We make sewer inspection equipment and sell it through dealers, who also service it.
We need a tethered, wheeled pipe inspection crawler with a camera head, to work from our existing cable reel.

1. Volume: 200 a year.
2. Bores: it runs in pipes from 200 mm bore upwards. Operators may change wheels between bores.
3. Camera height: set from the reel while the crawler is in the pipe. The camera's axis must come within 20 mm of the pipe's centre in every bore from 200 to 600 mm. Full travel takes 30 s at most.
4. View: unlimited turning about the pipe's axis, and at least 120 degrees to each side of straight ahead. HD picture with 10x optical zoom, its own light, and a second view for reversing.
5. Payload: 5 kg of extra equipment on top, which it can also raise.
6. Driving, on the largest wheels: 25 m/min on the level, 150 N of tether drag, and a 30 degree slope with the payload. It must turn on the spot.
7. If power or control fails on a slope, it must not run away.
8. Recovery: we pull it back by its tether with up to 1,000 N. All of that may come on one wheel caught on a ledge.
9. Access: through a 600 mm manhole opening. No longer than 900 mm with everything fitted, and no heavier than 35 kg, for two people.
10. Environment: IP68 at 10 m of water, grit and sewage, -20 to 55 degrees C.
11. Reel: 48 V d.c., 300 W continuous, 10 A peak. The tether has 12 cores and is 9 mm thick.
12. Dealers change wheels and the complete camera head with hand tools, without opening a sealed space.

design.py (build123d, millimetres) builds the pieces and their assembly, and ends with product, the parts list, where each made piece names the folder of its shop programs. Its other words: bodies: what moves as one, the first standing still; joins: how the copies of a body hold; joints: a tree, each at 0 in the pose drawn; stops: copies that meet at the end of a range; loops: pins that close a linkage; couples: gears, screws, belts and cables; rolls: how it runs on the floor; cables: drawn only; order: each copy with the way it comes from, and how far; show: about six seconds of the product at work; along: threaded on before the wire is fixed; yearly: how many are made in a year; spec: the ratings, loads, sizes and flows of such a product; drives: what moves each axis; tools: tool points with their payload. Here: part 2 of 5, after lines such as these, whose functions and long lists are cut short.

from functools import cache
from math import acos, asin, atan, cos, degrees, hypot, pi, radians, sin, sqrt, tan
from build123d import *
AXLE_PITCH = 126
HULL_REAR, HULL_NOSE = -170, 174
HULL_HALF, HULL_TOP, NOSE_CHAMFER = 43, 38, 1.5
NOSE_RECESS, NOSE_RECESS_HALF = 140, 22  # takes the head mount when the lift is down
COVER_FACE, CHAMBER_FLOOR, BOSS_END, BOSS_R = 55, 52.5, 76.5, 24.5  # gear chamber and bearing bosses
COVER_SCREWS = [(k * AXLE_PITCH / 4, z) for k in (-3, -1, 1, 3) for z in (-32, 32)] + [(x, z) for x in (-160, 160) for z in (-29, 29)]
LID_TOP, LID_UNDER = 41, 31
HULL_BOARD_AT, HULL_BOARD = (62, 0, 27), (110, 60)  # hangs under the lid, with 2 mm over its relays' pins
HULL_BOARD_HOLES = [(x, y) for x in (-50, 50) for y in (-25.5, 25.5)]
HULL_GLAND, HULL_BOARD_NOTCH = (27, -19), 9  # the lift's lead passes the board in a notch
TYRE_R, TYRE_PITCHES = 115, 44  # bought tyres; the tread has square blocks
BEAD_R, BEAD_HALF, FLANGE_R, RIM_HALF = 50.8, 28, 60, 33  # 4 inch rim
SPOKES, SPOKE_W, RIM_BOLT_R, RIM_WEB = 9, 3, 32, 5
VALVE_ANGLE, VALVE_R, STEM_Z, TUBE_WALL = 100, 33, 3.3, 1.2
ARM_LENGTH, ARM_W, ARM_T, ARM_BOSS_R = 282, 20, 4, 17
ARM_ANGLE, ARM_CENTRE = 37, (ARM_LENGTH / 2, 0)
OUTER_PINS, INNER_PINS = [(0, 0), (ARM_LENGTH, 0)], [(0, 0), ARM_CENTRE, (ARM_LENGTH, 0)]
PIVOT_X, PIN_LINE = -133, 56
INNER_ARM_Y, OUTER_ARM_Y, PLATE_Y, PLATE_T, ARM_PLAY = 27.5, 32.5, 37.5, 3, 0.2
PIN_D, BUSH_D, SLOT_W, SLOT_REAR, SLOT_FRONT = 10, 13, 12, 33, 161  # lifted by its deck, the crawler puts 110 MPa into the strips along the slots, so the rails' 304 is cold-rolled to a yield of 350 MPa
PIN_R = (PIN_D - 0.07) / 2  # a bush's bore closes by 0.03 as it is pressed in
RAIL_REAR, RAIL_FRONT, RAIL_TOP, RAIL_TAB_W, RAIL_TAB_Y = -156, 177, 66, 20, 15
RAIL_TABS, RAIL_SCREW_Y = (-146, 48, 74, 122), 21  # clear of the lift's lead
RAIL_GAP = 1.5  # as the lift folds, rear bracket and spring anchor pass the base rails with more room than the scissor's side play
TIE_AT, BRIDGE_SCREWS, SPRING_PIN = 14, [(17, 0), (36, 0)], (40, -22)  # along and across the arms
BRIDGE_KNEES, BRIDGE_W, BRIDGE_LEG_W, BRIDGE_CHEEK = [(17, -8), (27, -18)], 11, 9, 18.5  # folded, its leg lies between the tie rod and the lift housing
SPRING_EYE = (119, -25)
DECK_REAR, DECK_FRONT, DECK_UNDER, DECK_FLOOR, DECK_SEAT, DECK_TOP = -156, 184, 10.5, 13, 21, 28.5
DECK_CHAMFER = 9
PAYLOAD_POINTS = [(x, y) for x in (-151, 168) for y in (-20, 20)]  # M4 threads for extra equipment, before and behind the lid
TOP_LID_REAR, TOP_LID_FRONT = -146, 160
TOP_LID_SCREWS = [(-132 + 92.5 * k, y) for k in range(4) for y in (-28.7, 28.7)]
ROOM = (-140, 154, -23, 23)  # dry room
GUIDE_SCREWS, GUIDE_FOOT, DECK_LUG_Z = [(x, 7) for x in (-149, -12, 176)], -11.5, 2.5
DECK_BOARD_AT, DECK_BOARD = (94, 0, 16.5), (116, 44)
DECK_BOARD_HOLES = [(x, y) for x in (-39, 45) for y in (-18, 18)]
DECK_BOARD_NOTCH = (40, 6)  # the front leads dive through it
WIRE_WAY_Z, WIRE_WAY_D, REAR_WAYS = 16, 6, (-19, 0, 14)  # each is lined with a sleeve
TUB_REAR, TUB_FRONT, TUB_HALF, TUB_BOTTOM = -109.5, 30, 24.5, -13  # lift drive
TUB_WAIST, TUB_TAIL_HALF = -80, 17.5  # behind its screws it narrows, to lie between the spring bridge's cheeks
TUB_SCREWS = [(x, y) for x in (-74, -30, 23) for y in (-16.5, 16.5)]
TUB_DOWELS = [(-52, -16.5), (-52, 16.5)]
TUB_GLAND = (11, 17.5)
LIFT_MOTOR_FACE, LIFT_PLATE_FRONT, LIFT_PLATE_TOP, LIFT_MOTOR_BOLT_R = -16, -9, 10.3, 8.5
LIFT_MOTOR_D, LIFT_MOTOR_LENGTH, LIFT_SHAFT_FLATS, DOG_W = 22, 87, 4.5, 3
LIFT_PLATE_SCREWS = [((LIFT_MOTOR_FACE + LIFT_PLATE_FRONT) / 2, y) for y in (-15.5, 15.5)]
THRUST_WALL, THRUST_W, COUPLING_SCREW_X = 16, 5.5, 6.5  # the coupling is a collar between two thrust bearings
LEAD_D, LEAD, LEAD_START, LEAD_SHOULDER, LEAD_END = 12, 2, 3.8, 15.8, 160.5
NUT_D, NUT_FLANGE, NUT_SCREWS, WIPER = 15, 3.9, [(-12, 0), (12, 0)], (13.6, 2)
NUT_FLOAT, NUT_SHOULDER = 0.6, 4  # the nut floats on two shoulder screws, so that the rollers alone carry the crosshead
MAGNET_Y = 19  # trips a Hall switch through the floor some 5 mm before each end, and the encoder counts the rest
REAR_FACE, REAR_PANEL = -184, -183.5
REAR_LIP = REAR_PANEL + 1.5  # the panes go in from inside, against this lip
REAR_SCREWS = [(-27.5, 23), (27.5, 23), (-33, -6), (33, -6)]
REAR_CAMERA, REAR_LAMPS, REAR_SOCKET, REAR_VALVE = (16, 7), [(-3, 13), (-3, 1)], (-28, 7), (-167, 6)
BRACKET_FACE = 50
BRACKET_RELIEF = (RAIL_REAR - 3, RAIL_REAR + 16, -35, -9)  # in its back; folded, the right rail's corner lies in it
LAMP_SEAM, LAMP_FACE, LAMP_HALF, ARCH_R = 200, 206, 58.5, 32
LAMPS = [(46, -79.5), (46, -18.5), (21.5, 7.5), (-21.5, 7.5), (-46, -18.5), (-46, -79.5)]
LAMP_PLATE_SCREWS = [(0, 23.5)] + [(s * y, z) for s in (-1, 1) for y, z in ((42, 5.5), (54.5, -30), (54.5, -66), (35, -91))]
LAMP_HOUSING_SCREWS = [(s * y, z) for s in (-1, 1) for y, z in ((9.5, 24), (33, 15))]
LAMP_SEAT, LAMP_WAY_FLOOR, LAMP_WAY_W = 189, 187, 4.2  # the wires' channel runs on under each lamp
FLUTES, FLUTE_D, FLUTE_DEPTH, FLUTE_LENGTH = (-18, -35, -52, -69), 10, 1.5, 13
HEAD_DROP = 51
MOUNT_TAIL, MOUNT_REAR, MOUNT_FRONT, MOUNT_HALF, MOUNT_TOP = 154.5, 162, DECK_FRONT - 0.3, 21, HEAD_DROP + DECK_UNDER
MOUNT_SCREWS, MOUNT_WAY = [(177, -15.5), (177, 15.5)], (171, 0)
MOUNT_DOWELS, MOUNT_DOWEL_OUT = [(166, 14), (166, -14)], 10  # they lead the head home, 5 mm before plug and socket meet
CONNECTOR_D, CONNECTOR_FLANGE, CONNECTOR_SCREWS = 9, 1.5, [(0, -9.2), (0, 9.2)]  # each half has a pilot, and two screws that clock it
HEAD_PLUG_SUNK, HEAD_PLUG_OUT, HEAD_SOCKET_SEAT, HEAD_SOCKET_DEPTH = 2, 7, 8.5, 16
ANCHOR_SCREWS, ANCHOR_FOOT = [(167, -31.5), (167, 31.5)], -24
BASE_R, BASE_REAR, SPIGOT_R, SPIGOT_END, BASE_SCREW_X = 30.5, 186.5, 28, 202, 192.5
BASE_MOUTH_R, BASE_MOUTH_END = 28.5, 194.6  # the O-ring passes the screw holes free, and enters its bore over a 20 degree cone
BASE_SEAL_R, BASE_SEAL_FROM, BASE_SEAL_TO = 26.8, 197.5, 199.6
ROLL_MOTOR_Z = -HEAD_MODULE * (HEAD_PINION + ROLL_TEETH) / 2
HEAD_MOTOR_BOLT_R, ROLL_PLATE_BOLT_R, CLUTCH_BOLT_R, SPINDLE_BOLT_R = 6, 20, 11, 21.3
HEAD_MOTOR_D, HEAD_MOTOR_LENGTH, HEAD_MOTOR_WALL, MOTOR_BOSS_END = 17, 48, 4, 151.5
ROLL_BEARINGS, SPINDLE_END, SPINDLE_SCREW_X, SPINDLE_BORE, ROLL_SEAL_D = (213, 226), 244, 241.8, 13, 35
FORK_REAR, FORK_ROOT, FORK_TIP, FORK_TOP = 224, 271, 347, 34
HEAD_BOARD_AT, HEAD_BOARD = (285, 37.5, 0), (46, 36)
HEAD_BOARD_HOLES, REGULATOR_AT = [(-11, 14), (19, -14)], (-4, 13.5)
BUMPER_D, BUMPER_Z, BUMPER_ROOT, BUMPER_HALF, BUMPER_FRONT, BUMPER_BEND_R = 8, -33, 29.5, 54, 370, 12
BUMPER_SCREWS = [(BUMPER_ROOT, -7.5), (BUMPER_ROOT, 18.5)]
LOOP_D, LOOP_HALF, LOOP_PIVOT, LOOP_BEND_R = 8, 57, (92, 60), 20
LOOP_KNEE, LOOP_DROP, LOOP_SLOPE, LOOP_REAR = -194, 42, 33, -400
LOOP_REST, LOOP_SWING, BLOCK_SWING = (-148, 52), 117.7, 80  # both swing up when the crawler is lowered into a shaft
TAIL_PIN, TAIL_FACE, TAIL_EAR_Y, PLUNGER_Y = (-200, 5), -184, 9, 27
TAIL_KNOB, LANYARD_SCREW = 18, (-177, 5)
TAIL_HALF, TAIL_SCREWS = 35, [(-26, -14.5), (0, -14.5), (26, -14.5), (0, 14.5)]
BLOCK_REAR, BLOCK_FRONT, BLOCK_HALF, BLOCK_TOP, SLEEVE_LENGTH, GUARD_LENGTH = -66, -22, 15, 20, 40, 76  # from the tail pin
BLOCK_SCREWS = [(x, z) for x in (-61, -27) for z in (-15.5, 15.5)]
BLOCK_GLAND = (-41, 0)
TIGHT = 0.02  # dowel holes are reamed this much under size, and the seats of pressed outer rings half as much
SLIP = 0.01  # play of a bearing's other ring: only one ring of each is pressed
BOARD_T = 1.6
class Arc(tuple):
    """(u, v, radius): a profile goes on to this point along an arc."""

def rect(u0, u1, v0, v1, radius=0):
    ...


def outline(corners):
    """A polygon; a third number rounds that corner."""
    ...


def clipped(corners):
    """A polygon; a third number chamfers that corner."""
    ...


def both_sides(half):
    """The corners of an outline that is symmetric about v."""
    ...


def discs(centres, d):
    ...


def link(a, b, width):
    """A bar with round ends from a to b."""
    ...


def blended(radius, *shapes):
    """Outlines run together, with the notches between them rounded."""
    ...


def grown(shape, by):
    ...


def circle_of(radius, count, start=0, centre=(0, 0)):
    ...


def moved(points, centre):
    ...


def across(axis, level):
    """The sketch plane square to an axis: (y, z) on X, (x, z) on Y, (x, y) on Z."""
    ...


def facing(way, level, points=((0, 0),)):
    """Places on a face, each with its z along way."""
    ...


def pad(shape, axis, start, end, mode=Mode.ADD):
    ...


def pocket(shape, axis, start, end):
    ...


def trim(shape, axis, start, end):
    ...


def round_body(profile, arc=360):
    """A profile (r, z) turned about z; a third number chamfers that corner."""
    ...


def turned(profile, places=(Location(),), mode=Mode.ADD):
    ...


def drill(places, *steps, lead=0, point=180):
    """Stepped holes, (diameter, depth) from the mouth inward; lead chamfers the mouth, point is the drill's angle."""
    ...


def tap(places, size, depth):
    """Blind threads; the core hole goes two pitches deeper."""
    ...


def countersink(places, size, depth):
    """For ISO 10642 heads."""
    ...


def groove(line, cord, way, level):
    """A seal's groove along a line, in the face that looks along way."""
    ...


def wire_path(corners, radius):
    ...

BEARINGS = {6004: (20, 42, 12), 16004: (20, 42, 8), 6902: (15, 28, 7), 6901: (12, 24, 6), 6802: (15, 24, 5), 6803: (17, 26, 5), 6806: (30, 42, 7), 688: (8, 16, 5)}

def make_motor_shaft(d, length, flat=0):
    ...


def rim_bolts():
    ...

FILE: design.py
def make_inner_rim():
    """Half of the split rim; z counts from the wheel's middle."""
    with BuildPart() as rim:
        turned([(19, 0, 0.3), (BEAD_R, 0), (BEAD_R, -BEAD_HALF), (FLANGE_R, -BEAD_HALF, 1), (FLANGE_R, -RIM_HALF, 1), (BEAD_R - 3, -RIM_HALF, 2), (BEAD_R - 3, -RIM_WEB), (19, -RIM_WEB, 0.5)])
        drill(facing("+Z", 0, rim_bolts()), (6.6, RIM_WEB))
    return rim.part


def make_spoked_rim(blank=False):
    half = radians(180 / SPOKES)
    with BuildSketch() as window:
        add(outline([(SPOKE_W / 2 / sin(half), 0), (70, (70 - SPOKE_W / 2 / sin(half)) * -tan(half)), (70, (70 - SPOKE_W / 2 / sin(half)) * tan(half))]))
        Circle(BEAD_R - 2.8, mode=Mode.INTERSECT)
        Circle(23, mode=Mode.SUBTRACT)
        fillet(window.vertices().sort_by(Axis.X)[-2:], 9)
        fillet(window.vertices().sort_by(Axis.X)[:2], 5.2)
    with BuildPart() as rim:
        turned([(19, 0, 0.5), (BEAD_R, 0), (BEAD_R, BEAD_HALF), (FLANGE_R, BEAD_HALF, 1), (FLANGE_R, RIM_HALF, 1), (BEAD_R + 1, RIM_HALF), (BEAD_R - 2, RIM_HALF - 3),
                Arc((22, 10, 48)), (19, 10)])
        if not blank:
            pocket(Sketch([(Rot(0, 0, (k + 0.5) * 360 / SPOKES) * window.sketch).face() for k in range(SPOKES)]), "Z", RIM_WEB - 1, RIM_HALF)
            drill(facing("+Z", RIM_WEB - 1, rim_bolts()), (6.6, RIM_WEB))
            pocket(Rot(0, 0, VALVE_ANGLE) * link((VALVE_R, 0), (FLANGE_R, 0), 9.2), "Z", 0, 2 * STEM_Z)  # the valve's stem lies in the split
    return rim.part


def make_tyre_valve():
    """The tube's bent Schrader valve under its cap; it lies along +x."""
    with BuildPart() as valve:
        turned([(0, 0.1), (4.5, 0.1, 1), (4.5, 8), (3, 10), (3, 15), (4.2, 15), (4.2, 25, 0.6), (0, 25)], [Pos(VALVE_R, 0, 0)])
        pad(discs([(0, STEM_Z)], 6), "X", VALVE_R, BEAD_R + TUBE_WALL)
        pocket(discs([(0, STEM_Z)], 2.5), "X", VALVE_R, BEAD_R + TUBE_WALL)
        pocket(discs([(VALVE_R, 0)], 3), "Z", 1.5, 22)
    return valve.part


def tyre_room(seat, less=0):
    """The inside of a tyre, from bead to bead."""
    return [(seat + less, 22 - less), (FLANGE_R + 3, 24 - less), Arc((99 - less, 26 - less, 28 - less)), Arc((99 - less, less - 26, 54 - less)), Arc((FLANGE_R + 3, less - 24, 28 - less)), (seat + less, less - 22)]


def make_tube():
    with BuildPart() as tube:
        turned(tyre_room(BEAD_R))
        turned(tyre_room(BEAD_R, TUBE_WALL), mode=Mode.SUBTRACT)
        pocket(discs([(0, STEM_Z)], 6.05), "X", BEAD_R - 1, BEAD_R + 2 * TUBE_WALL)
    return tube.part


def make_tyre():
    """9x3.50-4 with five rows of blocks: one pitch of the tread, repeated."""
    crown_r, depth, pitch, bead = 74, 3.5, 360 / TYRE_PITCHES, BEAD_R - 1.1  # the beads stretch onto the rim
    crown = lambda z, less=0: (TYRE_R - crown_r + sqrt((crown_r - less) ** 2 - z * z), z)
    tread = [p for z in (-21, -7, 7, 21) for p in (Arc((*crown(z - 1), -crown_r)), crown(z - 1, depth), crown(z + 1, depth), crown(z + 1))]
    rib_in, rib_out, wall = 80, 81.5, 37.5  # a rib runs round each sidewall
    zigzag = [(1, -42), (1, -21), (-3, -14), (2, -7), (-1.5, 0), (2, 7), (-3, 14), (1, 21), (1, 42)]
    with BuildPart() as sipe:
        pad(outline([(y - 1.4, z) for y, z in zigzag] + [(y + 1.4, z) for y, z in reversed(zigzag)]), "X", 94.5, TYRE_R + 1)
        turned([(0, -34), (98, -34), crown(-29, depth - 0.3), Arc((*crown(29, depth - 0.3), depth - 0.3 - crown_r)), (98, 34), (0, 34)], mode=Mode.SUBTRACT)
    with BuildPart() as block:
        add(Rot(0, 0, -pitch / 2) * round_body(
            [(bead, -BEAD_HALF), (FLANGE_R + 0.5, -BEAD_HALF), (FLANGE_R + 0.5, -31), Arc((rib_in, -wall, -42)), ((rib_in + rib_out) / 2, -wall - 0.8), (rib_out, -wall), Arc((93, -36.5, -42)), (94, -37.5), Arc((*crown(-31), -24)), *tread, Arc((*crown(31), -crown_r)),
             Arc((94, 37.5, -24)), (93, 36.5), Arc((rib_out, wall, -42)), ((rib_in + rib_out) / 2, wall + 0.8), (rib_in, wall), Arc((FLANGE_R + 0.5, 31, -42)), (FLANGE_R + 0.5, BEAD_HALF), (bead, BEAD_HALF),
             *tyre_room(bead)], pitch))
        add(sipe.part, mode=Mode.SUBTRACT)
    skin = block.faces().sort_by(SortBy.AREA)[:-2]
    with BuildPart() as tyre:
        add(Solid(Shell([face.rotate(Axis.Z, k * pitch) for k in range(TYRE_PITCHES) for face in skin])))
    return tyre.part


# Bumper, tail loop and tether
TAB_T, TAB_FACE, TAB_BOTTOM, TAB_FOOT, TAB_TOP = BUMPER_D, 5.5, -15, -12, 28  # the rod is welded on with its whole section; over that foot the tab is as strong as the rod


def bumper_corners():
    x = HULL_NOSE + BUMPER_D / 2 + 0.1
    half = [(x, BUMPER_ROOT, TAB_BOTTOM), (x, BUMPER_ROOT, BUMPER_Z), (222, BUMPER_ROOT, BUMPER_Z), (222 + BUMPER_HALF - BUMPER_ROOT, BUMPER_HALF, BUMPER_Z), (BUMPER_FRONT, BUMPER_HALF, BUMPER_Z)]
    return half + [(x, -y, z) for x, y, z in reversed(half)]


def make_bumper():
    path = wire_path(bumper_corners(), BUMPER_BEND_R)
    with BuildPart() as bumper:
        with BuildSketch(Plane(path @ 0, z_dir=path % 0)):
            Circle(BUMPER_D / 2)
        sweep(path=path)
    return bumper.part


def make_bumper_tab(blank=False):
    with BuildPart() as tab:
        pad(outline([(-7.5, TAB_BOTTOM, 3), (7.5, TAB_BOTTOM, 3), (7.5, TAB_TOP, 5), (-7.5, TAB_TOP, 5)]), "Z", 0, TAB_T)
        if not blank:
            pocket(outline([(TAB_FOOT - TAB_T + TAB_FACE, TAB_T), (TAB_FOOT, TAB_FACE), (TAB_TOP, TAB_FACE), (TAB_TOP, TAB_T)]), "X", -8, 8)
            drill(facing("+Z", TAB_FACE, [(0, z) for _, z in BUMPER_SCREWS]), (5.5, TAB_FACE))
    return tab.part


LOOP_EYE, LOOP_FLAT = 10, 26  # the rod's ends are hammered flat


def loop_side():
    """Corners of one leg, from the pivot."""
    knee = LOOP_KNEE - LOOP_PIVOT[0]
    return [(LOOP_EYE, 0), (knee, 0), (knee - LOOP_DROP / tan(radians(LOOP_SLOPE)), -LOOP_DROP), (LOOP_REAR + LOOP_HALF - LOOP_PIVOT[0], -LOOP_DROP)]


def make_tail_loop():
    neck, (turn_x, turn_z) = LOOP_EYE - LOOP_FLAT - 1.2 * LOOP_D, loop_side()[-1]
    leg = lambda y: wire_path([(neck, y, 0), *[(x, y, z) for x, z in loop_side()[1:]]], LOOP_BEND_R)
    path = Wire([*leg(LOOP_HALF).edges(), Edge.make_three_point_arc((turn_x, LOOP_HALF, turn_z), (turn_x - LOOP_HALF, 0, turn_z), (turn_x, -LOOP_HALF, turn_z)), *leg(-LOOP_HALF).edges()])
    thick, wide = 0.4 * LOOP_D, 1.96 * LOOP_D
    with BuildPart() as loop:
        with BuildSketch(Plane(path @ 0, z_dir=path % 0)):
            Circle(LOOP_D / 2)
        sweep(path=path)
        for y in (-LOOP_HALF, LOOP_HALF):
            blade = rect(y - thick / 2, y + thick / 2, -wide / 2, wide / 2)
            pad(blade, "X", LOOP_EYE - LOOP_FLAT, LOOP_EYE)
            loft([across("X", neck) * discs([(y, 0)], LOOP_D), across("X", LOOP_EYE - LOOP_FLAT) * blade])
        pocket(discs([(0, 0)], 8.2), "Y", -LOOP_HALF - 5, LOOP_HALF + 5)
    return loop.part


LUG_IN, LUG_OUT, LUG_FOOT = 46, 52, 59


def lug_screws():
    return [(x, z) for x, z in COVER_SCREWS if 0 < x < AXLE_PITCH and z > 0]


def make_left_lug():
    """Stands on the gear cover and shares two of its screws."""
    with BuildPart() as lug:
        pad(outline([(LUG_IN, HULL_TOP), (COVER_FACE, HULL_TOP), (COVER_FACE, 25), (LUG_FOOT, 25), (LUG_FOOT, 45), (LUG_OUT, 45), (LUG_OUT, 73), (LUG_IN, 73)]), "X", 24, 105)
        trim(outline([(24, 25, 3), (102, 25, 3), (105, 45), (105, 73, 4), (49, 73, 4), (49, 45, 5.5), (24, 45, 3)]), "Y", LUG_IN, LUG_FOOT)
        countersink(facing("+Y", LUG_FOOT, lug_screws()), 4, LUG_FOOT - COVER_FACE)
        drill(facing("+Y", LUG_OUT, [LOOP_PIVOT]), (5, LUG_OUT - LUG_IN))
    return lug.part


def make_right_lug():
    with BuildPart() as lug:
        add(mirror(make_left_lug(), Plane.XZ, mode=Mode.PRIVATE))
    return lug.part


LOOP_PIVOT_END = 59.2


def make_loop_pivot():
    with BuildPart() as pivot:
        turned([(2.65, LUG_OUT), (7, LUG_OUT, 0.3), (7, LOOP_HALF - 2, 0.3), (3.95, LOOP_HALF - 2), (3.95, LOOP_PIVOT_END, 0.3), (2.65, LOOP_PIVOT_END)])
    return pivot.part


def make_loop_rest():
    with BuildPart() as rest:
        turned([(0, PLATE_Y + PLATE_T), (4, PLATE_Y + PLATE_T, 0.3), (4, LOOP_HALF + 4, 1), (0, LOOP_HALF + 4)])
        tap(facing("-Z", PLATE_Y + PLATE_T), 4, 9)
    return rest.part


def make_tail_bracket():
    x, z = TAIL_PIN
    with BuildPart() as bracket:
        pad(outline(both_sides([(TAIL_HALF, -21, 3), (TAIL_HALF, 21)])), "X", TAIL_FACE, HULL_REAR)
        for side in (-1, 1):
            pad(clipped([(TAIL_FACE, -8), (TAIL_FACE, 21), (x - 14, 21, 4), (x - 14, -8, 4)]), "Y", side * TAIL_EAR_Y, side * TAIL_HALF)
        drill(facing("-X", TAIL_FACE, TAIL_SCREWS), (9, 6), (5.5, 14))
        drill(facing("-Y", -TAIL_HALF, [TAIL_PIN]), (PIN_D, 2 * TAIL_HALF), lead=0.5)
        drill(facing("+Z", 21, [(x, PLUNGER_Y)]), (8, 21 - z))
        tap(facing("-Y", -TAIL_HALF, [LANYARD_SCREW]), 4, 8)
    return bracket.part


def make_tail_pin():
    """Its waisted knob is for a gloved hand, and takes the lanyard's loop."""
    r, head, end = PIN_D / 2 - 0.03, -TAIL_HALF - 0.1, -TAIL_HALF - TAIL_KNOB
    with BuildPart() as pin:
        turned([(0, end), (7.5, end, 1), (7.5, end + 4), (4, end + 4), (4, head - 2.5), (7.5, head - 2.5), (7.5, head), (r, head), (r, PLUNGER_Y - 2.1), (3.5, PLUNGER_Y - 2.1), (3.5, PLUNGER_Y + 2.1),
                (r, PLUNGER_Y + 2.1), (r, TAIL_HALF, 1), (1.5, TAIL_HALF), (0, TAIL_HALF - 1.5)])
    return pin.part


def make_lanyard_tab():
    """The eyelet on the end of the tail pin's wire lanyard."""
    with BuildPart() as tab:
        pad(discs([(0, 0)], 9) + rect(-2, 2, -11, 0) - discs([(0, 0)], 4.3), "Z", 0, 1)
        pad(rect(-2, 2, -11, -6), "Z", 0, 3)
    return tab.part


def make_plunger():
    """M8 index plunger, in one piece with its sprung bolt, which lies in the tail pin's groove"""
    with BuildPart() as plunger:
        turned([(0, -12.4), (2, -12.4), (2, -9), (4, -9, 0.6), (4, 0), (5.5, 0), (5.5, 7), (3, 7), (3, 10), (5, 10), (5, 17), (8, 19), (8, 24, 1), (0, 24)])
    return plunger.part


def block_outline():
    return outline([(BLOCK_REAR, -BLOCK_TOP, 3), (BLOCK_FRONT, -BLOCK_TOP, 2), (BLOCK_FRONT, BLOCK_TOP), (BLOCK_REAR, BLOCK_TOP, 3)])


def make_splice_resin():
    """Seals the splice and anchors the tether's fanned-out aramid"""
    with BuildPart() as resin:
        pad(rect(-56, -30, -12, 12, 5.5), "Y", -7, BLOCK_HALF)
    return resin.part


def make_tether_block():
    """Sizes count from the tail pin; the tongue's end and its sloping top are the two stops on the bracket."""
    stop, swing = TAIL_FACE - TAIL_PIN[0] - 0.02, radians(BLOCK_SWING)
    crest = (stop - BLOCK_TOP * sin(swing)) / cos(swing)
    with BuildPart() as block:
        pad(block_outline(), "Y", -BLOCK_HALF, BLOCK_HALF)
        pad(outline([(BLOCK_FRONT - 2, -17.5), (BLOCK_FRONT, -17.5), (BLOCK_FRONT, -14, 3.2), (stop, -14, 0.5), (stop, stop * tan(swing / 2), stop + 0.2), (crest, BLOCK_TOP), (BLOCK_FRONT - 2, BLOCK_TOP)]), "Y", 0.3 - TAIL_EAR_Y, TAIL_EAR_Y - 0.3)
        add(make_splice_resin(), mode=Mode.SUBTRACT)
        drill(facing("+Y", TAIL_EAR_Y - 0.3), (PIN_D + 0.1, 20), lead=0.5)
        tap(facing("+Y", BLOCK_HALF, BLOCK_SCREWS), 3, 7)
        drill(facing("-Y", -BLOCK_HALF, [BLOCK_GLAND]), (12, 8))
        drill(facing("-X", BLOCK_REAR, [(0, 0)]), (16, 7.5), (15, 12))
    return block.part


def make_block_cover():
    with BuildPart() as cover:
        pad(block_outline(), "Z", 0, PLATE_T)
        drill(facing("+Z", PLATE_T, BLOCK_SCREWS), (3.4, PLATE_T))
    return cover.part


def make_tether_sleeve():
    with BuildPart() as sleeve:
        turned([(4.75, -6.5), (8, -6.5, 1), (8, -2), (7.2, -2), (7.2, 0), (17.5, 0, 1), (17.5, SLEEVE_LENGTH, 1), (11.96, SLEEVE_LENGTH, 0.5), (11.96, 20), (4.75, 20)])
    return sleeve.part


def make_bend_guard():
    helix = Helix(10.5, GUARD_LENGTH + 14, 10.5, center=(0, 0, 22))
    with BuildPart() as guard:
        with BuildSketch(Plane(helix @ 0, z_dir=helix % 0)):
            Circle(1.5)
        sweep(path=helix, is_frenet=True)
    return guard.part


def make_tether_boot():
    with BuildPart() as boot:
        turned([(4.5, 20), (8.95, 20), (8.95, SLEEVE_LENGTH + 30), (7, SLEEVE_LENGTH + GUARD_LENGTH + 6), (4.5, SLEEVE_LENGTH + GUARD_LENGTH + 6)])
    return boot.part


def make_block_gland():
    with BuildPart() as gland:
        turned([(3, -7), (6, -7, 0.6), (6, 0), (8, 0), (8, 7), (6, 10), (3, 10)])
    return gland.part


# Scissor lift
RAIL_BEND_Z, RAIL_BEND_Y, RAIL_FLANGE_Y, RAIL_FLANGE_END = LID_TOP + 2 * PLATE_T, PLATE_Y - PLATE_T, 27, NOSE_RECESS - 3


def rail_foot():
    """The flange, with a tab for each screw."""
    with BuildSketch() as foot:
        add(rect(RAIL_REAR, RAIL_FLANGE_END, RAIL_FLANGE_Y, RAIL_BEND_Y))
        add([rect(x - RAIL_TAB_W / 2, x + RAIL_TAB_W / 2, RAIL_TAB_Y, RAIL_BEND_Y - 2, 3) for x in RAIL_TABS])
        add(discs([(x, RAIL_SCREW_Y) for x in RAIL_TABS], 4.5), mode=Mode.SUBTRACT)
    return foot.sketch


def rail_slot():
    return link((SLOT_REAR + SLOT_W / 2, PIN_LINE), (SLOT_FRONT - SLOT_W / 2, PIN_LINE), SLOT_W)


def rail_outline():
    """The upright of a base rail, with a relief where the flange ends."""
    corners = [(RAIL_REAR, RAIL_BEND_Z), (RAIL_FLANGE_END, RAIL_BEND_Z), (RAIL_FLANGE_END, RAIL_BEND_Z + 0.5), (NOSE_RECESS, RAIL_BEND_Z + 0.5), (NOSE_RECESS, HULL_TOP + 0.2),
               (RAIL_FRONT, HULL_TOP + 0.2, 1), (RAIL_FRONT, RAIL_TOP, 1), (RAIL_REAR, RAIL_TOP, 2)]
    return outline(corners) - rail_slot() - discs([(PIVOT_X, PIN_LINE)], 8) - discs([LOOP_REST], 4.5)


def make_left_rail():
    out, centre = PLATE_Y + PLATE_T, [(RAIL_BEND_Y, RAIL_BEND_Z)]
    with BuildPart() as rail:
        pad(rail_outline(), "Y", PLATE_Y, out)
        pad((discs(centre, 4 * PLATE_T) - discs(centre, 2 * PLATE_T)) & rect(RAIL_BEND_Y, out + 1, LID_TOP - 1, RAIL_BEND_Z), "X", RAIL_REAR, RAIL_FLANGE_END)
        pad(rail_foot(), "Z", LID_TOP, LID_TOP + PLATE_T)
    return rail.part


def make_right_rail():
    with BuildPart() as rail:
        add(mirror(make_left_rail(), Plane.XZ, mode=Mode.PRIVATE))
    return rail.part


def make_guide():
    with BuildPart() as guide:
        pad(rect(DECK_REAR + 0.5, DECK_FRONT - 3, GUIDE_FOOT, DECK_FLOOR, 1) - rect(SLOT_REAR, SLOT_FRONT, -SLOT_W / 2, SLOT_W / 2, 3.5), "Z", 0, PLATE_T)
        drill(facing("+Z", PLATE_T, GUIDE_SCREWS), (4.3, PLATE_T))
        drill(facing("+Z", PLATE_T, [(PIVOT_X, 0)]), (8, PLATE_T))
    return guide.part


def make_arm(bushes, screws):
    with BuildPart() as arm:
        pad(blended(8, link((0, 0), (ARM_LENGTH, 0), ARM_W), discs([ARM_CENTRE], 2 * ARM_BOSS_R)), "Z", 0, ARM_T)
        drill(facing("+Z", ARM_T, bushes), (BUSH_D, ARM_T))
        for points, size in screws:
            countersink(facing("+Z", ARM_T, points), size, ARM_T)
    return arm.part


def make_outer_arm():
    return make_arm(OUTER_PINS, [([(TIE_AT, 0)], 4), ([ARM_CENTRE], 5)])


def make_inner_arm():
    return make_arm(INNER_PINS, [(BRIDGE_SCREWS, 4)])


def make_pivot_bush():
    """Its flange is the thrust washer between the arms."""
    with BuildPart() as bush:
        turned([(PIN_D / 2, 0, 0.3), (BUSH_D / 2 + 0.02, 0, 0.3), (BUSH_D / 2 + 0.02, ARM_T), (8.5, ARM_T), (8.5, ARM_T + 0.8), (PIN_D / 2, ARM_T + 0.8, 0.3)])
    return bush.part


def make_spacer():
    with BuildPart() as spacer:
        turned([(PIN_D / 2 + 0.1, 0, 0.3), (7, 0, 0.3), (7, 4.8, 0.3), (PIN_D / 2 + 0.1, 4.8, 0.3)])
    return spacer.part


def make_slide_roller():
    with BuildPart() as roller:
        turned([(PIN_D / 2, 0), (SLOT_W / 2 - 0.12, 0, 0.3), (SLOT_W / 2 - 0.12, PLATE_T + 0.2, 0.3), (PIN_D / 2, PLATE_T + 0.2)])
    return roller.part


CENTRE_PIN_FACE = INNER_ARM_Y - ARM_PLAY - 2.3


def make_centre_pin(blank=False):
    """A countersunk screw draws it against the outer arm."""
    r, head = PIN_R, INNER_ARM_Y - ARM_PLAY
    with BuildPart() as pin:
        turned([(2.5, CENTRE_PIN_FACE), (10, CENTRE_PIN_FACE, 0.5), (10, head), (r, head), (r, OUTER_ARM_Y, 0.3), (2.5, OUTER_ARM_Y)])
        if not blank:
            drill(facing("-Z", CENTRE_PIN_FACE, circle_of(7, 2)), (2.5, head - CENTRE_PIN_FACE))  # for a pin spanner
    return pin.part


SHAFT_SHOULDER, SLIDER_END = INNER_ARM_Y - ARM_PLAY, PLATE_Y + PLATE_T + 0.4


def make_shaft(half):
    """Symmetric about z = 0, with an M5 thread in each end."""
    end = half[-1][1]
    with BuildPart() as shaft:
        turned([*half, (0, end), (0, -end), *[(p[0], -p[1], *p[2:]) for p in reversed(half)]])
        tap(facing("+Z", end) + facing("-Z", -end), 5, 11)
    return shaft.part


def make_pivot_shaft():
    return make_shaft([(7, SHAFT_SHOULDER, 0.3), (PIN_R, SHAFT_SHOULDER), (PIN_R, PLATE_Y, 0.2), (3.98, PLATE_Y), (3.98, PLATE_Y + PLATE_T - 0.2, 0.3)])


def make_slider_shaft():
    return make_shaft([(6, SHAFT_SHOULDER, 0.2), (PIN_R, SHAFT_SHOULDER), (PIN_R, SLIDER_END, 0.3)])


def make_tie_rod():
    with BuildPart() as rod:
        turned([(0, -OUTER_ARM_Y), (4, -OUTER_ARM_Y, 0.3), (4, OUTER_ARM_Y, 0.3), (0, OUTER_ARM_Y)])
        tap(facing("+Z", OUTER_ARM_Y) + facing("-Z", -OUTER_ARM_Y), 4, 9.5)
    return rod.part


CROSSHEAD_HALF, CROSSHEAD_FACE, CROSSHEAD_TOP = OUTER_ARM_Y - 0.1, 7, 10


def make_crosshead(blank=False):
    """Carries the lift nut; z runs across the crawler."""
    with BuildPart() as crosshead:
        add(make_shaft([(12.5, CROSSHEAD_HALF), (PIN_R, CROSSHEAD_HALF), (PIN_R, SLIDER_END, 0.3)]))
        if not blank:
            trim(rect(-CROSSHEAD_FACE, CROSSHEAD_FACE, -CROSSHEAD_TOP, CROSSHEAD_TOP), "Z", -SLIDER_END, SLIDER_END)
            drill(facing("+X", CROSSHEAD_FACE), (NUT_D + 2 * NUT_FLOAT, 14), lead=0.5)
            tap(facing("+X", CROSSHEAD_FACE, [(v, u) for u, v in NUT_SCREWS]), 3, 7.5)
            pocket(rect(-8, 8, MAGNET_Y - 6, MAGNET_Y + 6), "Y", -CROSSHEAD_TOP, 3 - CROSSHEAD_TOP)  # keeps the magnetic steel away from the magnet's sides
    return crosshead.part


CLEVIS_IN, CLEVIS_OUT = 4.2, 9.5

def make_spring_bridge():
    """Ties the inner arms together behind the lift housing, and reaches under it to the gas spring's rod; x runs along the arms."""
    inside, leg = BRIDGE_SCREWS[0][0] + BRIDGE_LEG_W / 2, [BRIDGE_SCREWS[0], *BRIDGE_KNEES, SPRING_PIN]
    with BuildPart() as bridge:
        pad(link(*BRIDGE_SCREWS, BRIDGE_W), "Y", -INNER_ARM_Y, INNER_ARM_Y)
        pocket(rect(inside, 60, -BRIDGE_CHEEK, BRIDGE_CHEEK, 3.2), "Z", -BRIDGE_W, BRIDGE_W)
        pad(blended(3.2, discs([SPRING_PIN], BRIDGE_W), *[link(a, b, BRIDGE_LEG_W) for a, b in zip(leg, leg[1:])]), "Y", -CLEVIS_OUT, CLEVIS_OUT)
        pocket(rect(SPRING_PIN[0] - 9, 60, -CLEVIS_IN, CLEVIS_IN, 3.2), "Z", -40, -9)
        drill(facing("+Y", CLEVIS_OUT, [SPRING_PIN]), (6 - TIGHT, 2 * CLEVIS_OUT), lead=0.3)
        for way, y in (("+Y", INNER_ARM_Y), ("-Y", -INNER_ARM_Y)):
            tap(facing(way, y, BRIDGE_SCREWS[:1]), 4, 9.5)
            drill(facing(way, y, BRIDGE_SCREWS[1:]), (4, INNER_ARM_Y - BRIDGE_CHEEK))
    return bridge.part


def make_spring_anchor():
    """Hangs from the upper housing by a leg on each side of the head mount, and reaches back between the crosshead and the lower slider."""
    x, z = SPRING_EYE
    top, under, bar, front, leg_in, leg_out = -CROSSHEAD_TOP - 0.4, -15.4, MOUNT_REAR - 6.5, DECK_FRONT - 1, MOUNT_HALF + 1.5, PLATE_Y - RAIL_GAP
    half = [(x - 7, CLEVIS_OUT), (x + 12, CLEVIS_OUT, 8), (bar - 6, 26), (bar + 4, 26, 3.2), (bar + 4, leg_out), (front, leg_out, 2), (front, leg_in, 1), (bar + 5, leg_in, 3.2)]
    with BuildPart() as anchor:
        pad(clipped([(x - 7, top), (MOUNT_REAR, top), (MOUNT_REAR, DECK_LUG_Z), (front, DECK_LUG_Z), (front, ANCHOR_FOOT), (bar, ANCHOR_FOOT), (bar, under), (x + 7, under), (x + 7, z - 7, 4), (x - 7, z - 7, 4)]), "Y", -leg_out, leg_out)
        trim(outline([*half, *[(c[0], -c[1], *c[2:]) for c in reversed(half)]]), "Z", -40, DECK_LUG_Z)
        pocket(rect(x - 8, x + 12, -40, under), "Y", -CLEVIS_IN, CLEVIS_IN)
        drill(facing("+Y", CLEVIS_OUT, [SPRING_EYE]), (6 - TIGHT, 2 * CLEVIS_OUT), lead=0.3)
        drill(facing("-Z", ANCHOR_FOOT, ANCHOR_SCREWS), (5.5, DECK_LUG_Z - ANCHOR_FOOT))
    return anchor.part


SPRING_BODY, SPRING_ROD = 196, 110


def make_gas_spring_body():
    """From its eye along z."""
    with BuildPart() as body:
        turned([(0, 4.5), (4, 4.5), (4, 11), (11, 11, 2), (11, SPRING_BODY, 2), (5.03, SPRING_BODY), (5.03, 20), (0, 20)])
        pad(discs([(0, 0)], 13) - discs([(0, 0)], 6.06), "Y", -4, 4)
    return body.part


def make_gas_spring_rod():
    with BuildPart() as rod:
        turned([(0, 4.5), (4, 4.5), (4, 15), (5, 15), (5, SPRING_ROD), (0, SPRING_ROD)])
        pad(discs([(0, 0)], 13) - discs([(0, 0)], 6.06), "Y", -4, 4)
    return rod.part


# Upper housing
def deck_section(bottom):
    return outline(both_sides([(PLATE_Y, bottom), (PLATE_Y, DECK_TOP - DECK_CHAMFER), (PLATE_Y - DECK_CHAMFER, DECK_TOP)]))


def room_seal():
    return rect(ROOM[0] - 2.2, ROOM[1] + 2.2, ROOM[2] - 2.2, ROOM[3] + 2.2, 5.7)


def tub_trough():
    return rect(TUB_REAR + 5, THRUST_WALL, -12.3, 12.3, 3.2)


def tub_shelf():
    """The motor's plate bears on its rear wall, which takes the thrust of lowering."""
    return rect(LIFT_MOTOR_FACE, THRUST_WALL, -19.6, 19.6, 3.2)


def tub_plan(less=0):
    half = [(TUB_FRONT - less, TUB_HALF - less, 3 + less), (TUB_WAIST + less / 3, TUB_HALF - less, 6.5), (TUB_WAIST - 9 + less / 3, TUB_TAIL_HALF - less, 6.5), (TUB_REAR + less, TUB_TAIL_HALF - less, 3 + less)]
    return outline([*half, *[(x, -y, radius) for x, y, radius in reversed(half)]])


def tub_seal():
    return tub_plan(2.4)


def make_upper_housing():
    bosses = moved(DECK_BOARD_HOLES, DECK_BOARD_AT)
    with BuildPart() as housing:
        pad(deck_section(DECK_UNDER), "X", DECK_REAR, DECK_FRONT)
        pad(rect(DECK_REAR, TOP_LID_REAR + 1, -PLATE_Y, PLATE_Y), "Z", -DECK_UNDER, DECK_UNDER)
        for y in (-PLATE_Y, PLATE_Y - 11):  # lugs for the guides and the spring anchor
            pad(rect(GUIDE_SCREWS[1][0] - 6, GUIDE_SCREWS[1][0] + 6, y, y + 11) + rect(MOUNT_REAR, DECK_FRONT, y, y + 11), "Z", DECK_LUG_Z, DECK_UNDER)
        pocket(rect(TOP_LID_REAR - 0.2, TOP_LID_FRONT + 0.2, -40, 40), "Z", DECK_SEAT, DECK_TOP)
        pocket(rect(*ROOM, 3.5), "Z", DECK_FLOOR, DECK_SEAT)
        pad(Sketch([link((x, y), (x, 1.4 * y), 6.5).face() for x, y in bosses]), "Z", DECK_FLOOR, DECK_BOARD_AT[2])
        pocket(tub_trough() + tub_shelf(), "Z", DECK_UNDER, DECK_FLOOR)
        tap(facing("+Z", DECK_SEAT, TOP_LID_SCREWS), 3, 7)
        tap(facing("+Z", DECK_TOP, PAYLOAD_POINTS), 4, 6)
        tap(facing("+Z", DECK_BOARD_AT[2], bosses), 2.5, 4.1)
        drill(facing("+Z", DECK_FLOOR, TUB_SCREWS), (4.5, 2.5))
        drill(facing("-Z", DECK_UNDER, TUB_DOWELS), (3.02, 2.5), lead=0.3)
        tap(facing("-Z", DECK_UNDER, MOUNT_SCREWS), 5, 9.8)
        drill(facing("-Z", DECK_UNDER, [MOUNT_WAY]), (12.6, 0.78), (CONNECTOR_D, HEAD_PLUG_SUNK + 0.2), (8, 9))
        tap(facing("-Z", DECK_UNDER, moved(CONNECTOR_SCREWS, MOUNT_WAY)), 2, 5.2)
        drill(facing("-Z", DECK_UNDER, MOUNT_DOWELS[:1]), (4.02, MOUNT_DOWEL_OUT + 0.5), (3.8, MOUNT_DOWEL_OUT + 1.5), lead=0.8)
        pocket(Pos(MOUNT_DOWELS[1]) * link((0, -0.4), (0, 0.4), 4.04), "Z", DECK_UNDER, DECK_UNDER + MOUNT_DOWEL_OUT + 0.5)  # the second dowel only clocks the head
        tap(facing("-Z", DECK_LUG_Z, ANCHOR_SCREWS), 5, 9.8)
        drill(facing("+X", DECK_FRONT, [(0, WIRE_WAY_Z)]), (WIRE_WAY_D, DECK_FRONT - ROOM[1]))
        tap(facing("+X", DECK_FRONT, LAMP_HOUSING_SCREWS), 3, 7)
        drill(facing("-X", DECK_REAR, [(y, WIRE_WAY_Z + 0.2) for y in REAR_WAYS]), (WIRE_WAY_D, ROOM[0] + 2 - DECK_REAR))
        tap(facing("-X", DECK_REAR, REAR_SCREWS), 3, 6.8)
        tap(facing("+Y", PLATE_Y, GUIDE_SCREWS) + facing("-Y", -PLATE_Y, GUIDE_SCREWS), 4, 8.1)
    return housing.part


def make_top_lid():
    with BuildPart() as lid:
        pad(deck_section(0) & rect(-35, 35, DECK_SEAT, DECK_TOP), "X", TOP_LID_REAR, TOP_LID_FRONT)
        pocket(rect(*ROOM, 3.5), "Z", DECK_SEAT, DECK_TOP - 2.2)
        groove(room_seal(), 1.5, "-Z", DECK_SEAT)
        drill(facing("+Z", DECK_TOP, TOP_LID_SCREWS), (6, 3.5), (3.4, 8))
    return lid.part


def make_lift_housing():
    with BuildPart() as tub:
        pad(tub_plan(), "Z", TUB_BOTTOM, DECK_UNDER)
        pocket(outline([(TUB_REAR, TUB_BOTTOM), (TUB_REAR + 3, TUB_BOTTOM), (TUB_REAR, TUB_BOTTOM + 3)]), "Y", -TUB_HALF, TUB_HALF)
        pocket(tub_trough(), "Z", TUB_BOTTOM + 1.5, DECK_UNDER)
        pocket(tub_shelf(), "Z", 0, DECK_UNDER)
        groove(tub_seal(), 1.5, "+Z", DECK_UNDER)
        tap(facing("+Z", DECK_UNDER, TUB_SCREWS), 4, 9)
        drill(facing("+Z", DECK_UNDER, TUB_DOWELS), (3 - TIGHT, 5.5), (2.8, 6.5), lead=0.3)
        tap(facing("+Z", 0, LIFT_PLATE_SCREWS), 3, 7)
        drill(facing("-Z", TUB_BOTTOM, [TUB_GLAND]), (8, 7.5), (6.75, 15), point=140)
        drill(facing("+X", TUB_FRONT), (16 - TIGHT / 2, 10), (13.5, 10.5), (8.5, 14), lead=0.5)
    return tub.part


def lift_motor_screws():
    return circle_of(LIFT_MOTOR_BOLT_R, 4, 45)


def make_lift_motor_plate():
    with BuildPart() as plate:
        pad(outline(both_sides([(9.8, -11, 2), (9.8, 0, 1.6), (19.3, 0), (19.3, LIFT_PLATE_TOP)])), "X", LIFT_MOTOR_FACE, LIFT_PLATE_FRONT)
        for side in (-1, 1):  # clear of the shelf's round corners
            pocket(outline([(LIFT_MOTOR_FACE, side * 17.1), (LIFT_MOTOR_FACE + 2.2, side * 19.3), (LIFT_MOTOR_FACE, side * 19.3)]), "Z", 0, LIFT_PLATE_TOP)
        drill(facing("-X", LIFT_MOTOR_FACE), (11.05, 7), lead=0.3)
        drill(facing("+X", LIFT_PLATE_FRONT, lift_motor_screws()), (4.2, 2.2), (2.4, 7))
        drill(facing("+Z", LIFT_PLATE_TOP, LIFT_PLATE_SCREWS), (3.4, LIFT_PLATE_TOP))
    return plate.part


COLLAR_FROM, COLLAR_TO, COUPLING_THREAD_END = LIFT_PLATE_FRONT + THRUST_W + 0.05, THRUST_WALL - THRUST_W - 0.05, 1.5
COUPLING_REAR, DOG_END = LIFT_PLATE_FRONT + 0.2, LIFT_PLATE_FRONT + 3


def make_lift_motor_shaft():
    """Short, with two flats for the Oldham ring."""
    length = LIFT_PLATE_FRONT - LIFT_MOTOR_FACE
    with BuildPart() as shaft:
        add(make_motor_shaft(6, length))
        pocket(discs([(0, 0)], 8) - rect(-LIFT_SHAFT_FLATS / 2, LIFT_SHAFT_FLATS / 2, -4, 4), "Z", 1.6, length)
    return shaft.part


def make_oldham_ring(blank=False):
    """Slides one way on the gearhead's flats, and with its dogs the other way in the coupling's slot: 0.3 of offset puts no side load on the gearhead. z runs forward"""
    rear, flat = LIFT_MOTOR_FACE + 1.7, LIFT_SHAFT_FLATS / 2 + 0.03
    with BuildPart() as ring:
        turned([(0, rear), (5.2, rear, 0.3), (5.2, LIFT_PLATE_FRONT - 0.1), (4.7, LIFT_PLATE_FRONT - 0.1), (4.7, DOG_END, 0.3), (0, DOG_END)])
        if not blank:
            pocket(rect(-flat, flat, -3.9, 3.9, 1.6), "Z", rear, DOG_END)
            pocket(rect(-6, 6, -6, 6) - rect(-6, 6, 0.03 - DOG_W / 2, DOG_W / 2 - 0.03), "Z", LIFT_PLATE_FRONT - 0.1, DOG_END)
    return ring.part


def make_coupling(blank=False):
    """Takes the Oldham ring's dogs, and the lead screw's M6 end, which a set screw locks; its spigots carry the thrust bearings. z runs forward."""
    spigot = 4.99
    with BuildPart() as coupling:
        turned([(2.5, COUPLING_REAR), (spigot, COUPLING_REAR, 0.3), (spigot, COLLAR_FROM), (8.5, COLLAR_FROM, 0.3), (8.5, COLLAR_TO, 0.3), (spigot, COLLAR_TO), (spigot, LEAD_SHOULDER, 0.3), (3, LEAD_SHOULDER),
                (3, COUPLING_THREAD_END), (2.5, COUPLING_THREAD_END)])
        if not blank:
            pocket(rect(-6, 6, -DOG_W / 2, DOG_W / 2), "Z", COUPLING_REAR, DOG_END + 0.1)
            drill(facing("+X", 8.5, [(0, COUPLING_SCREW_X)]), (4, 7.5))
    return coupling.part


def make_lead_screw():
    """Tr12x2, supplied with its ends finished: the journal lies 0.75 under the thread's core, and the tip has a hexagon socket. z runs forward."""
    r = (BEARINGS[688][0] - SLIP) / 2
    with BuildPart() as screw:
        turned([(0, LEAD_START), (3, LEAD_START, 0.6), (3, LEAD_SHOULDER), (r, LEAD_SHOULDER, 0.4), (r, TUB_FRONT + 1), (LEAD_D / 2, TUB_FRONT + 1, 1), (LEAD_D / 2, LEAD_END, 1), (0, LEAD_END)])
        with BuildSketch(Plane.XY.offset(LEAD_END)):
            RegularPolygon(2.5, 6, major_radius=False)
        extrude(amount=-4, mode=Mode.SUBTRACT)
    return screw.part


NUT_FRONT = CROSSHEAD_FACE + NUT_FLANGE


def make_lead_nut():
    """A wiper, pressed into each end, keeps its grease in and the grit out."""
    with BuildPart() as nut:
        pad(discs([(0, 0)], NUT_D), "X", -CROSSHEAD_FACE, CROSSHEAD_FACE)
        pad(rect(-16.5, 16.5, -9.5, 9.5, 5), "X", CROSSHEAD_FACE, NUT_FRONT)
        drill(facing("+X", NUT_FRONT) + facing("-X", -CROSSHEAD_FACE), WIPER, (LEAD_D + 0.1, 10))
        drill(facing("+X", NUT_FRONT, NUT_SCREWS), (NUT_SHOULDER + 2 * NUT_FLOAT, NUT_FLANGE))
    return nut.part


def make_board(size, holes, d):
    with BuildPart() as board:
        pad(rect(-size[0] / 2, size[0] / 2, -size[1] / 2, size[1] / 2, 3), "Z", 0, BOARD_T)
        drill(facing("+Z", BOARD_T, holes), (d, BOARD_T))
    return board.part


def make_drive_board():
    """It hangs face down, so its v runs to the right."""
    u, v = HULL_GLAND[0] - HULL_BOARD_AT[0], -HULL_GLAND[1]
    with BuildPart() as board:
        add(make_board(HULL_BOARD, HULL_BOARD_HOLES, 3.2))
        pocket(link((u, v), (u, HULL_BOARD[1]), HULL_BOARD_NOTCH), "Z", 0, BOARD_T)
    return board.part


def make_deck_board():
    start, half = DECK_BOARD_NOTCH
    with BuildPart() as board:
        add(make_board(DECK_BOARD, DECK_BOARD_HOLES, 2.7))
        pocket(rect(start, DECK_BOARD[0], -half, half, 3), "Z", 0, BOARD_T)
    return board.part


def make_thermal_pad(length, width, gap):
    """Fills the gap between a board and its housing."""
    with BuildPart() as heat_pad:
        pad(rect(-length / 2, length / 2, -width / 2, width / 2), "Z", -gap, 0)
    return heat_pad.part


def make_head_board():
    return make_board(HEAD_BOARD, HEAD_BOARD_HOLES, 2.2)


def make_video_link():
    with BuildPart() as module:
        pad(rect(-128, -92, -19, 19, 1), "Z", DECK_FLOOR, DECK_FLOOR + 2)
        pad(rect(-122, -98, -15, 15, 1), "Z", DECK_FLOOR + 2, DECK_FLOOR + 8)
    return module.part


def rear_seal():
    return rect(-30, 30, -6, 21.6, 9)


def make_rear_block():
    with BuildPart() as block:
        pad(deck_section(-DECK_UNDER), "X", REAR_FACE, DECK_REAR)
        pocket(outline([(REAR_FACE, DECK_TOP - 8), (REAR_FACE + 8, DECK_TOP), (REAR_FACE, DECK_TOP)]), "Y", -PLATE_Y, PLATE_Y)
        pocket(grown(rear_seal(), -2), "X", REAR_FACE + 9, DECK_REAR)
        groove(rear_seal(), 1.5, "+X", DECK_REAR)
        drill(facing("-X", REAR_FACE, REAR_SCREWS), (6, 9), (3.4, 28))
        pocket(rect(-12, 29, -7, 19.5, 5.5), "X", REAR_FACE, REAR_PANEL)
        for places, pane, opening, lead in (([REAR_CAMERA], 18, 15.5, 0.7), (REAR_LAMPS, 9, 7.5, 0.5)):
            drill(facing("+X", REAR_FACE + 9, places), (pane + 0.2, REAR_FACE + 9 - REAR_LIP))
            drill(facing("-X", REAR_PANEL, places), (opening, 3), lead=lead)
        drill(facing("-X", REAR_FACE, [REAR_SOCKET]), (14, 9.5), (13, 11.5), point=118)
        drill(facing("+Y", PLATE_Y, [REAR_VALVE]), (8, 12))
    return block.part


def make_rear_camera():
    """Its hood backs the window against the water."""
    with BuildPart() as camera:
        turned([(0, -19.5), (9, -19.5), (9, 0), (7.5, 0), (3, -2), (0, -2)])
    return camera.part


def make_socket():
    """Keyed 12-way bulkhead socket, M16 x 0.75, on a stud M14 x 1."""
    with BuildPart() as socket:
        turned([(0, -8), (7, -8, 0.6), (7, 0), (9.4, 0), (9.4, 3), (8, 3), (8, 12), (0, 12)])
    return socket.part


PLUG_KNEE, PLUG_ANGLE, PLUG_TAIL = 24, 32, 38


def make_elbow_plug():
    """Its tail points back and down, beside the rear bracket and outside the swing of the tether's block and sleeve."""
    with BuildPart() as plug:
        turned([(8, 3), (9.5, 3, 0.5), (9.5, 14), (9, 14), (9, PLUG_KNEE + 4, 2), (0, PLUG_KNEE + 4), (0, 12), (8, 12)])
        turned([(0, -3), (8.5, -3, 2), (8.5, PLUG_TAIL - 14), (7, PLUG_TAIL - 12), (6, PLUG_TAIL), (0, PLUG_TAIL)], [Location((0, 0, PLUG_KNEE - 2), (-PLUG_ANGLE, 0, 0))])
    return plug.part


def make_rear_bracket():
    """Guards the plug, on the right side."""
    plate = PLATE_Y + PLATE_T
    with BuildPart() as bracket:
        pad(outline([(-103, -10.5, 2), (-103, 13, 2), (-182, 14, 2), (-185, 5, 3.5), (-224, -14, 3.5), (-234, -12, 2), (-253, -20, 2), (-238, -51, 2), (-228, -49, 2), (-222, -44, 3.5),
                     (-182, -26, 3.5), (-169, -30, 2), (-155, -24, 2), (-149, -10.5, 3.5)]), "Y", -BRACKET_FACE, -plate)
        chamfer(bracket.faces().sort_by(Axis.Y)[0].edges(), 1.5)
        pocket(rect(*BRACKET_RELIEF, 3.2), "Y", -plate - RAIL_GAP, -plate)
        drill(facing("-Y", -BRACKET_FACE, [GUIDE_SCREWS[0]]), (9, 4.5), (4.5, 10))
        drill(facing("-Y", -BRACKET_FACE, [(PIVOT_X, 0)]), (10, 5.5), (5.5, 10))
    return bracket.part


# Lamps
def lamp_outline():
    """Its top and shoulders run on from the upper housing's top and chamfers."""
    shoulder = DECK_TOP - DECK_CHAMFER - (LAMP_HALF - PLATE_Y)
    body = outline(both_sides([(LAMP_HALF - 8.5, -95, 4), (LAMP_HALF, -86.5, 4), (LAMP_HALF, shoulder, 6), (PLATE_Y - DECK_CHAMFER, DECK_TOP, 5)]))
    return body - link((0, -HEAD_DROP), (0, -120), 2 * ARCH_R)


def lamp_ways(width):
    route = [*LAMPS[:3], (0, WIRE_WAY_Z), *LAMPS[3:]]
    return [link(a, b, width) for a, b in zip(route, route[1:])]


@cache
def lamp_seal():
    return blended(2, discs(LAMPS, 17.8), discs([(0, WIRE_WAY_Z)], 8.6), *lamp_ways(LAMP_WAY_W + 4))


def flute_line(side, z):
    """The ball cutter's centre at both ends of a flute."""
    slope = FLUTE_DEPTH / FLUTE_LENGTH
    return [Vector(LAMP_SEAM + run, side * (LAMP_HALF + FLUTE_D / 2 * hypot(1, slope) - FLUTE_DEPTH - slope * run), z) for run in (-FLUTE_LENGTH - 3, 3)]


def make_lamp_housing():
    with BuildPart() as housing:
        pad(lamp_outline(), "X", DECK_FRONT, LAMP_SEAM)
        for way in lamp_ways(LAMP_WAY_W):
            pocket(way, "X", LAMP_WAY_FLOOR, LAMP_SEAM)
        drill(facing("+X", LAMP_SEAM, LAMPS), (14, LAMP_SEAM - LAMP_SEAT))
        groove(lamp_seal(), 1.1, "+X", LAMP_SEAM)
        drill(facing("+X", LAMP_SEAM, [(0, WIRE_WAY_Z)]), (4, 16))
        drill(facing("-X", DECK_FRONT, [(0, WIRE_WAY_Z)]), (8.6, 0.78))  # O-ring
        drill(facing("+X", LAMP_SEAM, LAMP_HOUSING_SCREWS), (6, 10), (3.4, 16))
        tap(facing("+X", LAMP_SEAM, LAMP_PLATE_SCREWS), 2.5, 6.5)
        for a, b in (flute_line(side, z) for side in (-1, 1) for z in FLUTES):
            add(Solid.make_cylinder(FLUTE_D / 2, (b - a).length, Plane(a, z_dir=b - a)), mode=Mode.SUBTRACT)
    return housing.part


DISH_R, DISH_DEPTH = 43, 3


def make_lamp_plate():
    with BuildPart() as plate:
        pad(lamp_outline(), "X", LAMP_SEAM, LAMP_FACE)
        chamfer(plate.faces().sort_by(Axis.X)[-1].edges().filter_by(lambda e: abs(abs(e.center().Y) - ARCH_R) > 0.01 and (e.geom_type != GeomType.CIRCLE or e.radius < 10)), 1.2)
        turned([(0, 0), (DISH_R, 0), (ARCH_R - 1, -DISH_DEPTH), (0, -DISH_DEPTH)], facing("+X", LAMP_FACE, [(0, -HEAD_DROP)]), Mode.SUBTRACT)
        drill(facing("+X", LAMP_FACE, LAMPS), (14.4, 6), lead=3.5)
        drill(facing("-X", LAMP_SEAM, LAMPS), (16.1, 1.6))
        drill(facing("+X", LAMP_FACE, LAMP_PLATE_SCREWS), (5, 3), (2.9, 6))
    return plate.part


# Camera head
def base_screws():
    """Places round the roll axis, each with its z outward."""
    return [Rot(45 + 90 * k, 0, 0) * Pos(BASE_SCREW_X, 0, BASE_R) for k in range(4)]


def roll_plate_screws():
    return circle_of(ROLL_PLATE_BOLT_R, 3, 90)


def connector_flange(more=0):
    return blended(3, discs([(0, 0)], 14 + 2 * more), link(*CONNECTOR_SCREWS, 5.4 + 2 * more))


def make_head_mount():
    """Plugs into the upper housing from below, where two screws hold the whole head; the roll motor lies in its pocket."""
    mouth, spigot, room, seat = BASE_MOUTH_R - 0.03, SPIGOT_R - 0.03, HEAD_MOTOR_D + 0.4, MOUNT_TOP - HEAD_SOCKET_SEAT
    with BuildPart() as mount:
        pad(clipped([(MOUNT_REAR, MOUNT_TOP), (MOUNT_FRONT, MOUNT_TOP), (MOUNT_FRONT, -BASE_R), (MOUNT_TAIL, -BASE_R), (MOUNT_TAIL, 16, 3), (MOUNT_REAR, 16)]), "Y", -MOUNT_HALF, MOUNT_HALF)
        pad(discs([(0, ROLL_MOTOR_Z)], room + 3.6), "X", MOTOR_BOSS_END, MOUNT_TAIL)
        turned([(0, MOUNT_FRONT), (BASE_R, MOUNT_FRONT), (BASE_R, BASE_REAR), (mouth, BASE_REAR), (mouth, BASE_MOUTH_END - 0.1), (spigot, BASE_MOUTH_END - 0.1), (spigot, BASE_SEAL_FROM),
                (BASE_SEAL_R, BASE_SEAL_FROM), (BASE_SEAL_R, BASE_SEAL_TO), (spigot, BASE_SEAL_TO), (spigot, SPIGOT_END, 0.8), (0, SPIGOT_END)], facing("+X", 0))
        pocket(link((0, ROLL_MOTOR_Z), (0, 2), room), "X", MOUNT_TAIL + 2, SPIGOT_END)
        pocket(discs([(0, ROLL_MOTOR_Z)], room), "X", MOTOR_BOSS_END + 1.7, SPIGOT_END)
        pocket(Pos(MOUNT_WAY) * (connector_flange(0.5) + rect(-15, 0, -3.2, 3.2)), "Z", seat, MOUNT_TOP)  # it drains to the rear
        drill(facing("+Z", seat, [MOUNT_WAY]), (12.6, 0.78), (CONNECTOR_D, HEAD_SOCKET_DEPTH - HEAD_SOCKET_SEAT + 0.5), (7, seat - 6))
        tap(facing("+Z", seat, moved(CONNECTOR_SCREWS, MOUNT_WAY)), 2, 5.2)
        drill(facing("-Z", -BASE_R, MOUNT_SCREWS), (9, BASE_R + HEAD_DROP - 11))
        drill(facing("+Z", MOUNT_TOP, MOUNT_SCREWS), (5.5, 22))
        drill(facing("+Z", MOUNT_TOP, MOUNT_DOWELS), (4 - TIGHT, 10), (3.8, 11), lead=0.3)
        tap(facing("+X", SPIGOT_END, roll_plate_screws()), 3, 7)
        drill(base_screws(), (3, 9), (2.5, 10))
    return mount.part


def make_connector(profile, flange):
    """A stainless shell, in which the keyed insert floats; z counts from the upper housing's underside."""
    with BuildPart() as connector:
        pad(connector_flange() - discs(CONNECTOR_SCREWS, 2.1) - discs([(0, 0)], 8), "Z", flange, flange + CONNECTOR_FLANGE)
        turned(profile)
    return connector.part


def make_head_plug():
    """Its solder cups lie in its hollow back."""
    r = CONNECTOR_D / 2 - 0.03
    return make_connector([(0, 0.1 - HEAD_PLUG_OUT), (r, 0.1 - HEAD_PLUG_OUT, 0.8), (r, HEAD_PLUG_SUNK, 0.3), (3.8, HEAD_PLUG_SUNK), (3.8, -3.5), (0, -3.5)], -CONNECTOR_FLANGE)


def make_head_socket():
    r, mouth = CONNECTOR_D / 2 - 0.03, -CONNECTOR_FLANGE - 0.5
    return make_connector([(0, -HEAD_SOCKET_DEPTH), (r, -HEAD_SOCKET_DEPTH, 0.5), (r, -HEAD_SOCKET_SEAT), (5.7, -HEAD_SOCKET_SEAT), (5.7, mouth), (r + 0.2, mouth, 0.5), (r + 0.2, -HEAD_PLUG_OUT), (0, -HEAD_PLUG_OUT)], -HEAD_SOCKET_SEAT)


def head_motor_screws(centre=(0, 0)):
    return circle_of(HEAD_MOTOR_BOLT_R, 2, 0, centre)


def make_roll_motor_plate():
    with BuildPart() as plate:
        pad(discs([(0, 0)], 2 * SPIGOT_R - 0.4), "Z", 0, HEAD_MOTOR_WALL)
        drill(facing("+Z", HEAD_MOTOR_WALL), (21, 1.5), (12.5, HEAD_MOTOR_WALL))  # the clutch turns in this recess
        drill(facing("+Z", HEAD_MOTOR_WALL, [(0, ROLL_MOTOR_Z)]), (7.02, HEAD_MOTOR_WALL))
        drill(facing("+Z", HEAD_MOTOR_WALL, head_motor_screws((0, ROLL_MOTOR_Z))), (4.1, 1.7), (2.2, HEAD_MOTOR_WALL))
        drill(facing("+Z", HEAD_MOTOR_WALL, roll_plate_screws()), (3.2, HEAD_MOTOR_WALL))
    return plate.part


def make_head_base(blank=False):
    """Holds the roll bearings and the seal; z runs forward."""
    (rear, front), seat = ROLL_BEARINGS, (BEARINGS[6806][1] - TIGHT / 2) / 2
    with BuildPart() as base:
        turned([(SPIGOT_R, BASE_MOUTH_END + 1.4), (BASE_MOUTH_R, BASE_MOUTH_END), (BASE_MOUTH_R, BASE_REAR, 0.5), (BASE_R, BASE_REAR), (BASE_R, FORK_REAR - 0.7, 3), (25, FORK_REAR - 0.7), (25, SPINDLE_END - 4.4, 0.5), (seat, SPINDLE_END - 4.4, 0.5), (seat, front), (19.3, front),
                (19.3, rear + 7), (seat, rear + 7), (seat, rear, 0.5), (SPIGOT_R, rear)])
        if not blank:
            countersink([Rot(0, -90, 0) * at for at in base_screws()], 3, 3)
    return base.part


def clutch_screws():
    return circle_of(CLUTCH_BOLT_R, 4, 45)


def spindle_screws():
    return circle_of(SPINDLE_BOLT_R, 2, 60) + circle_of(SPINDLE_BOLT_R, 2, 120)
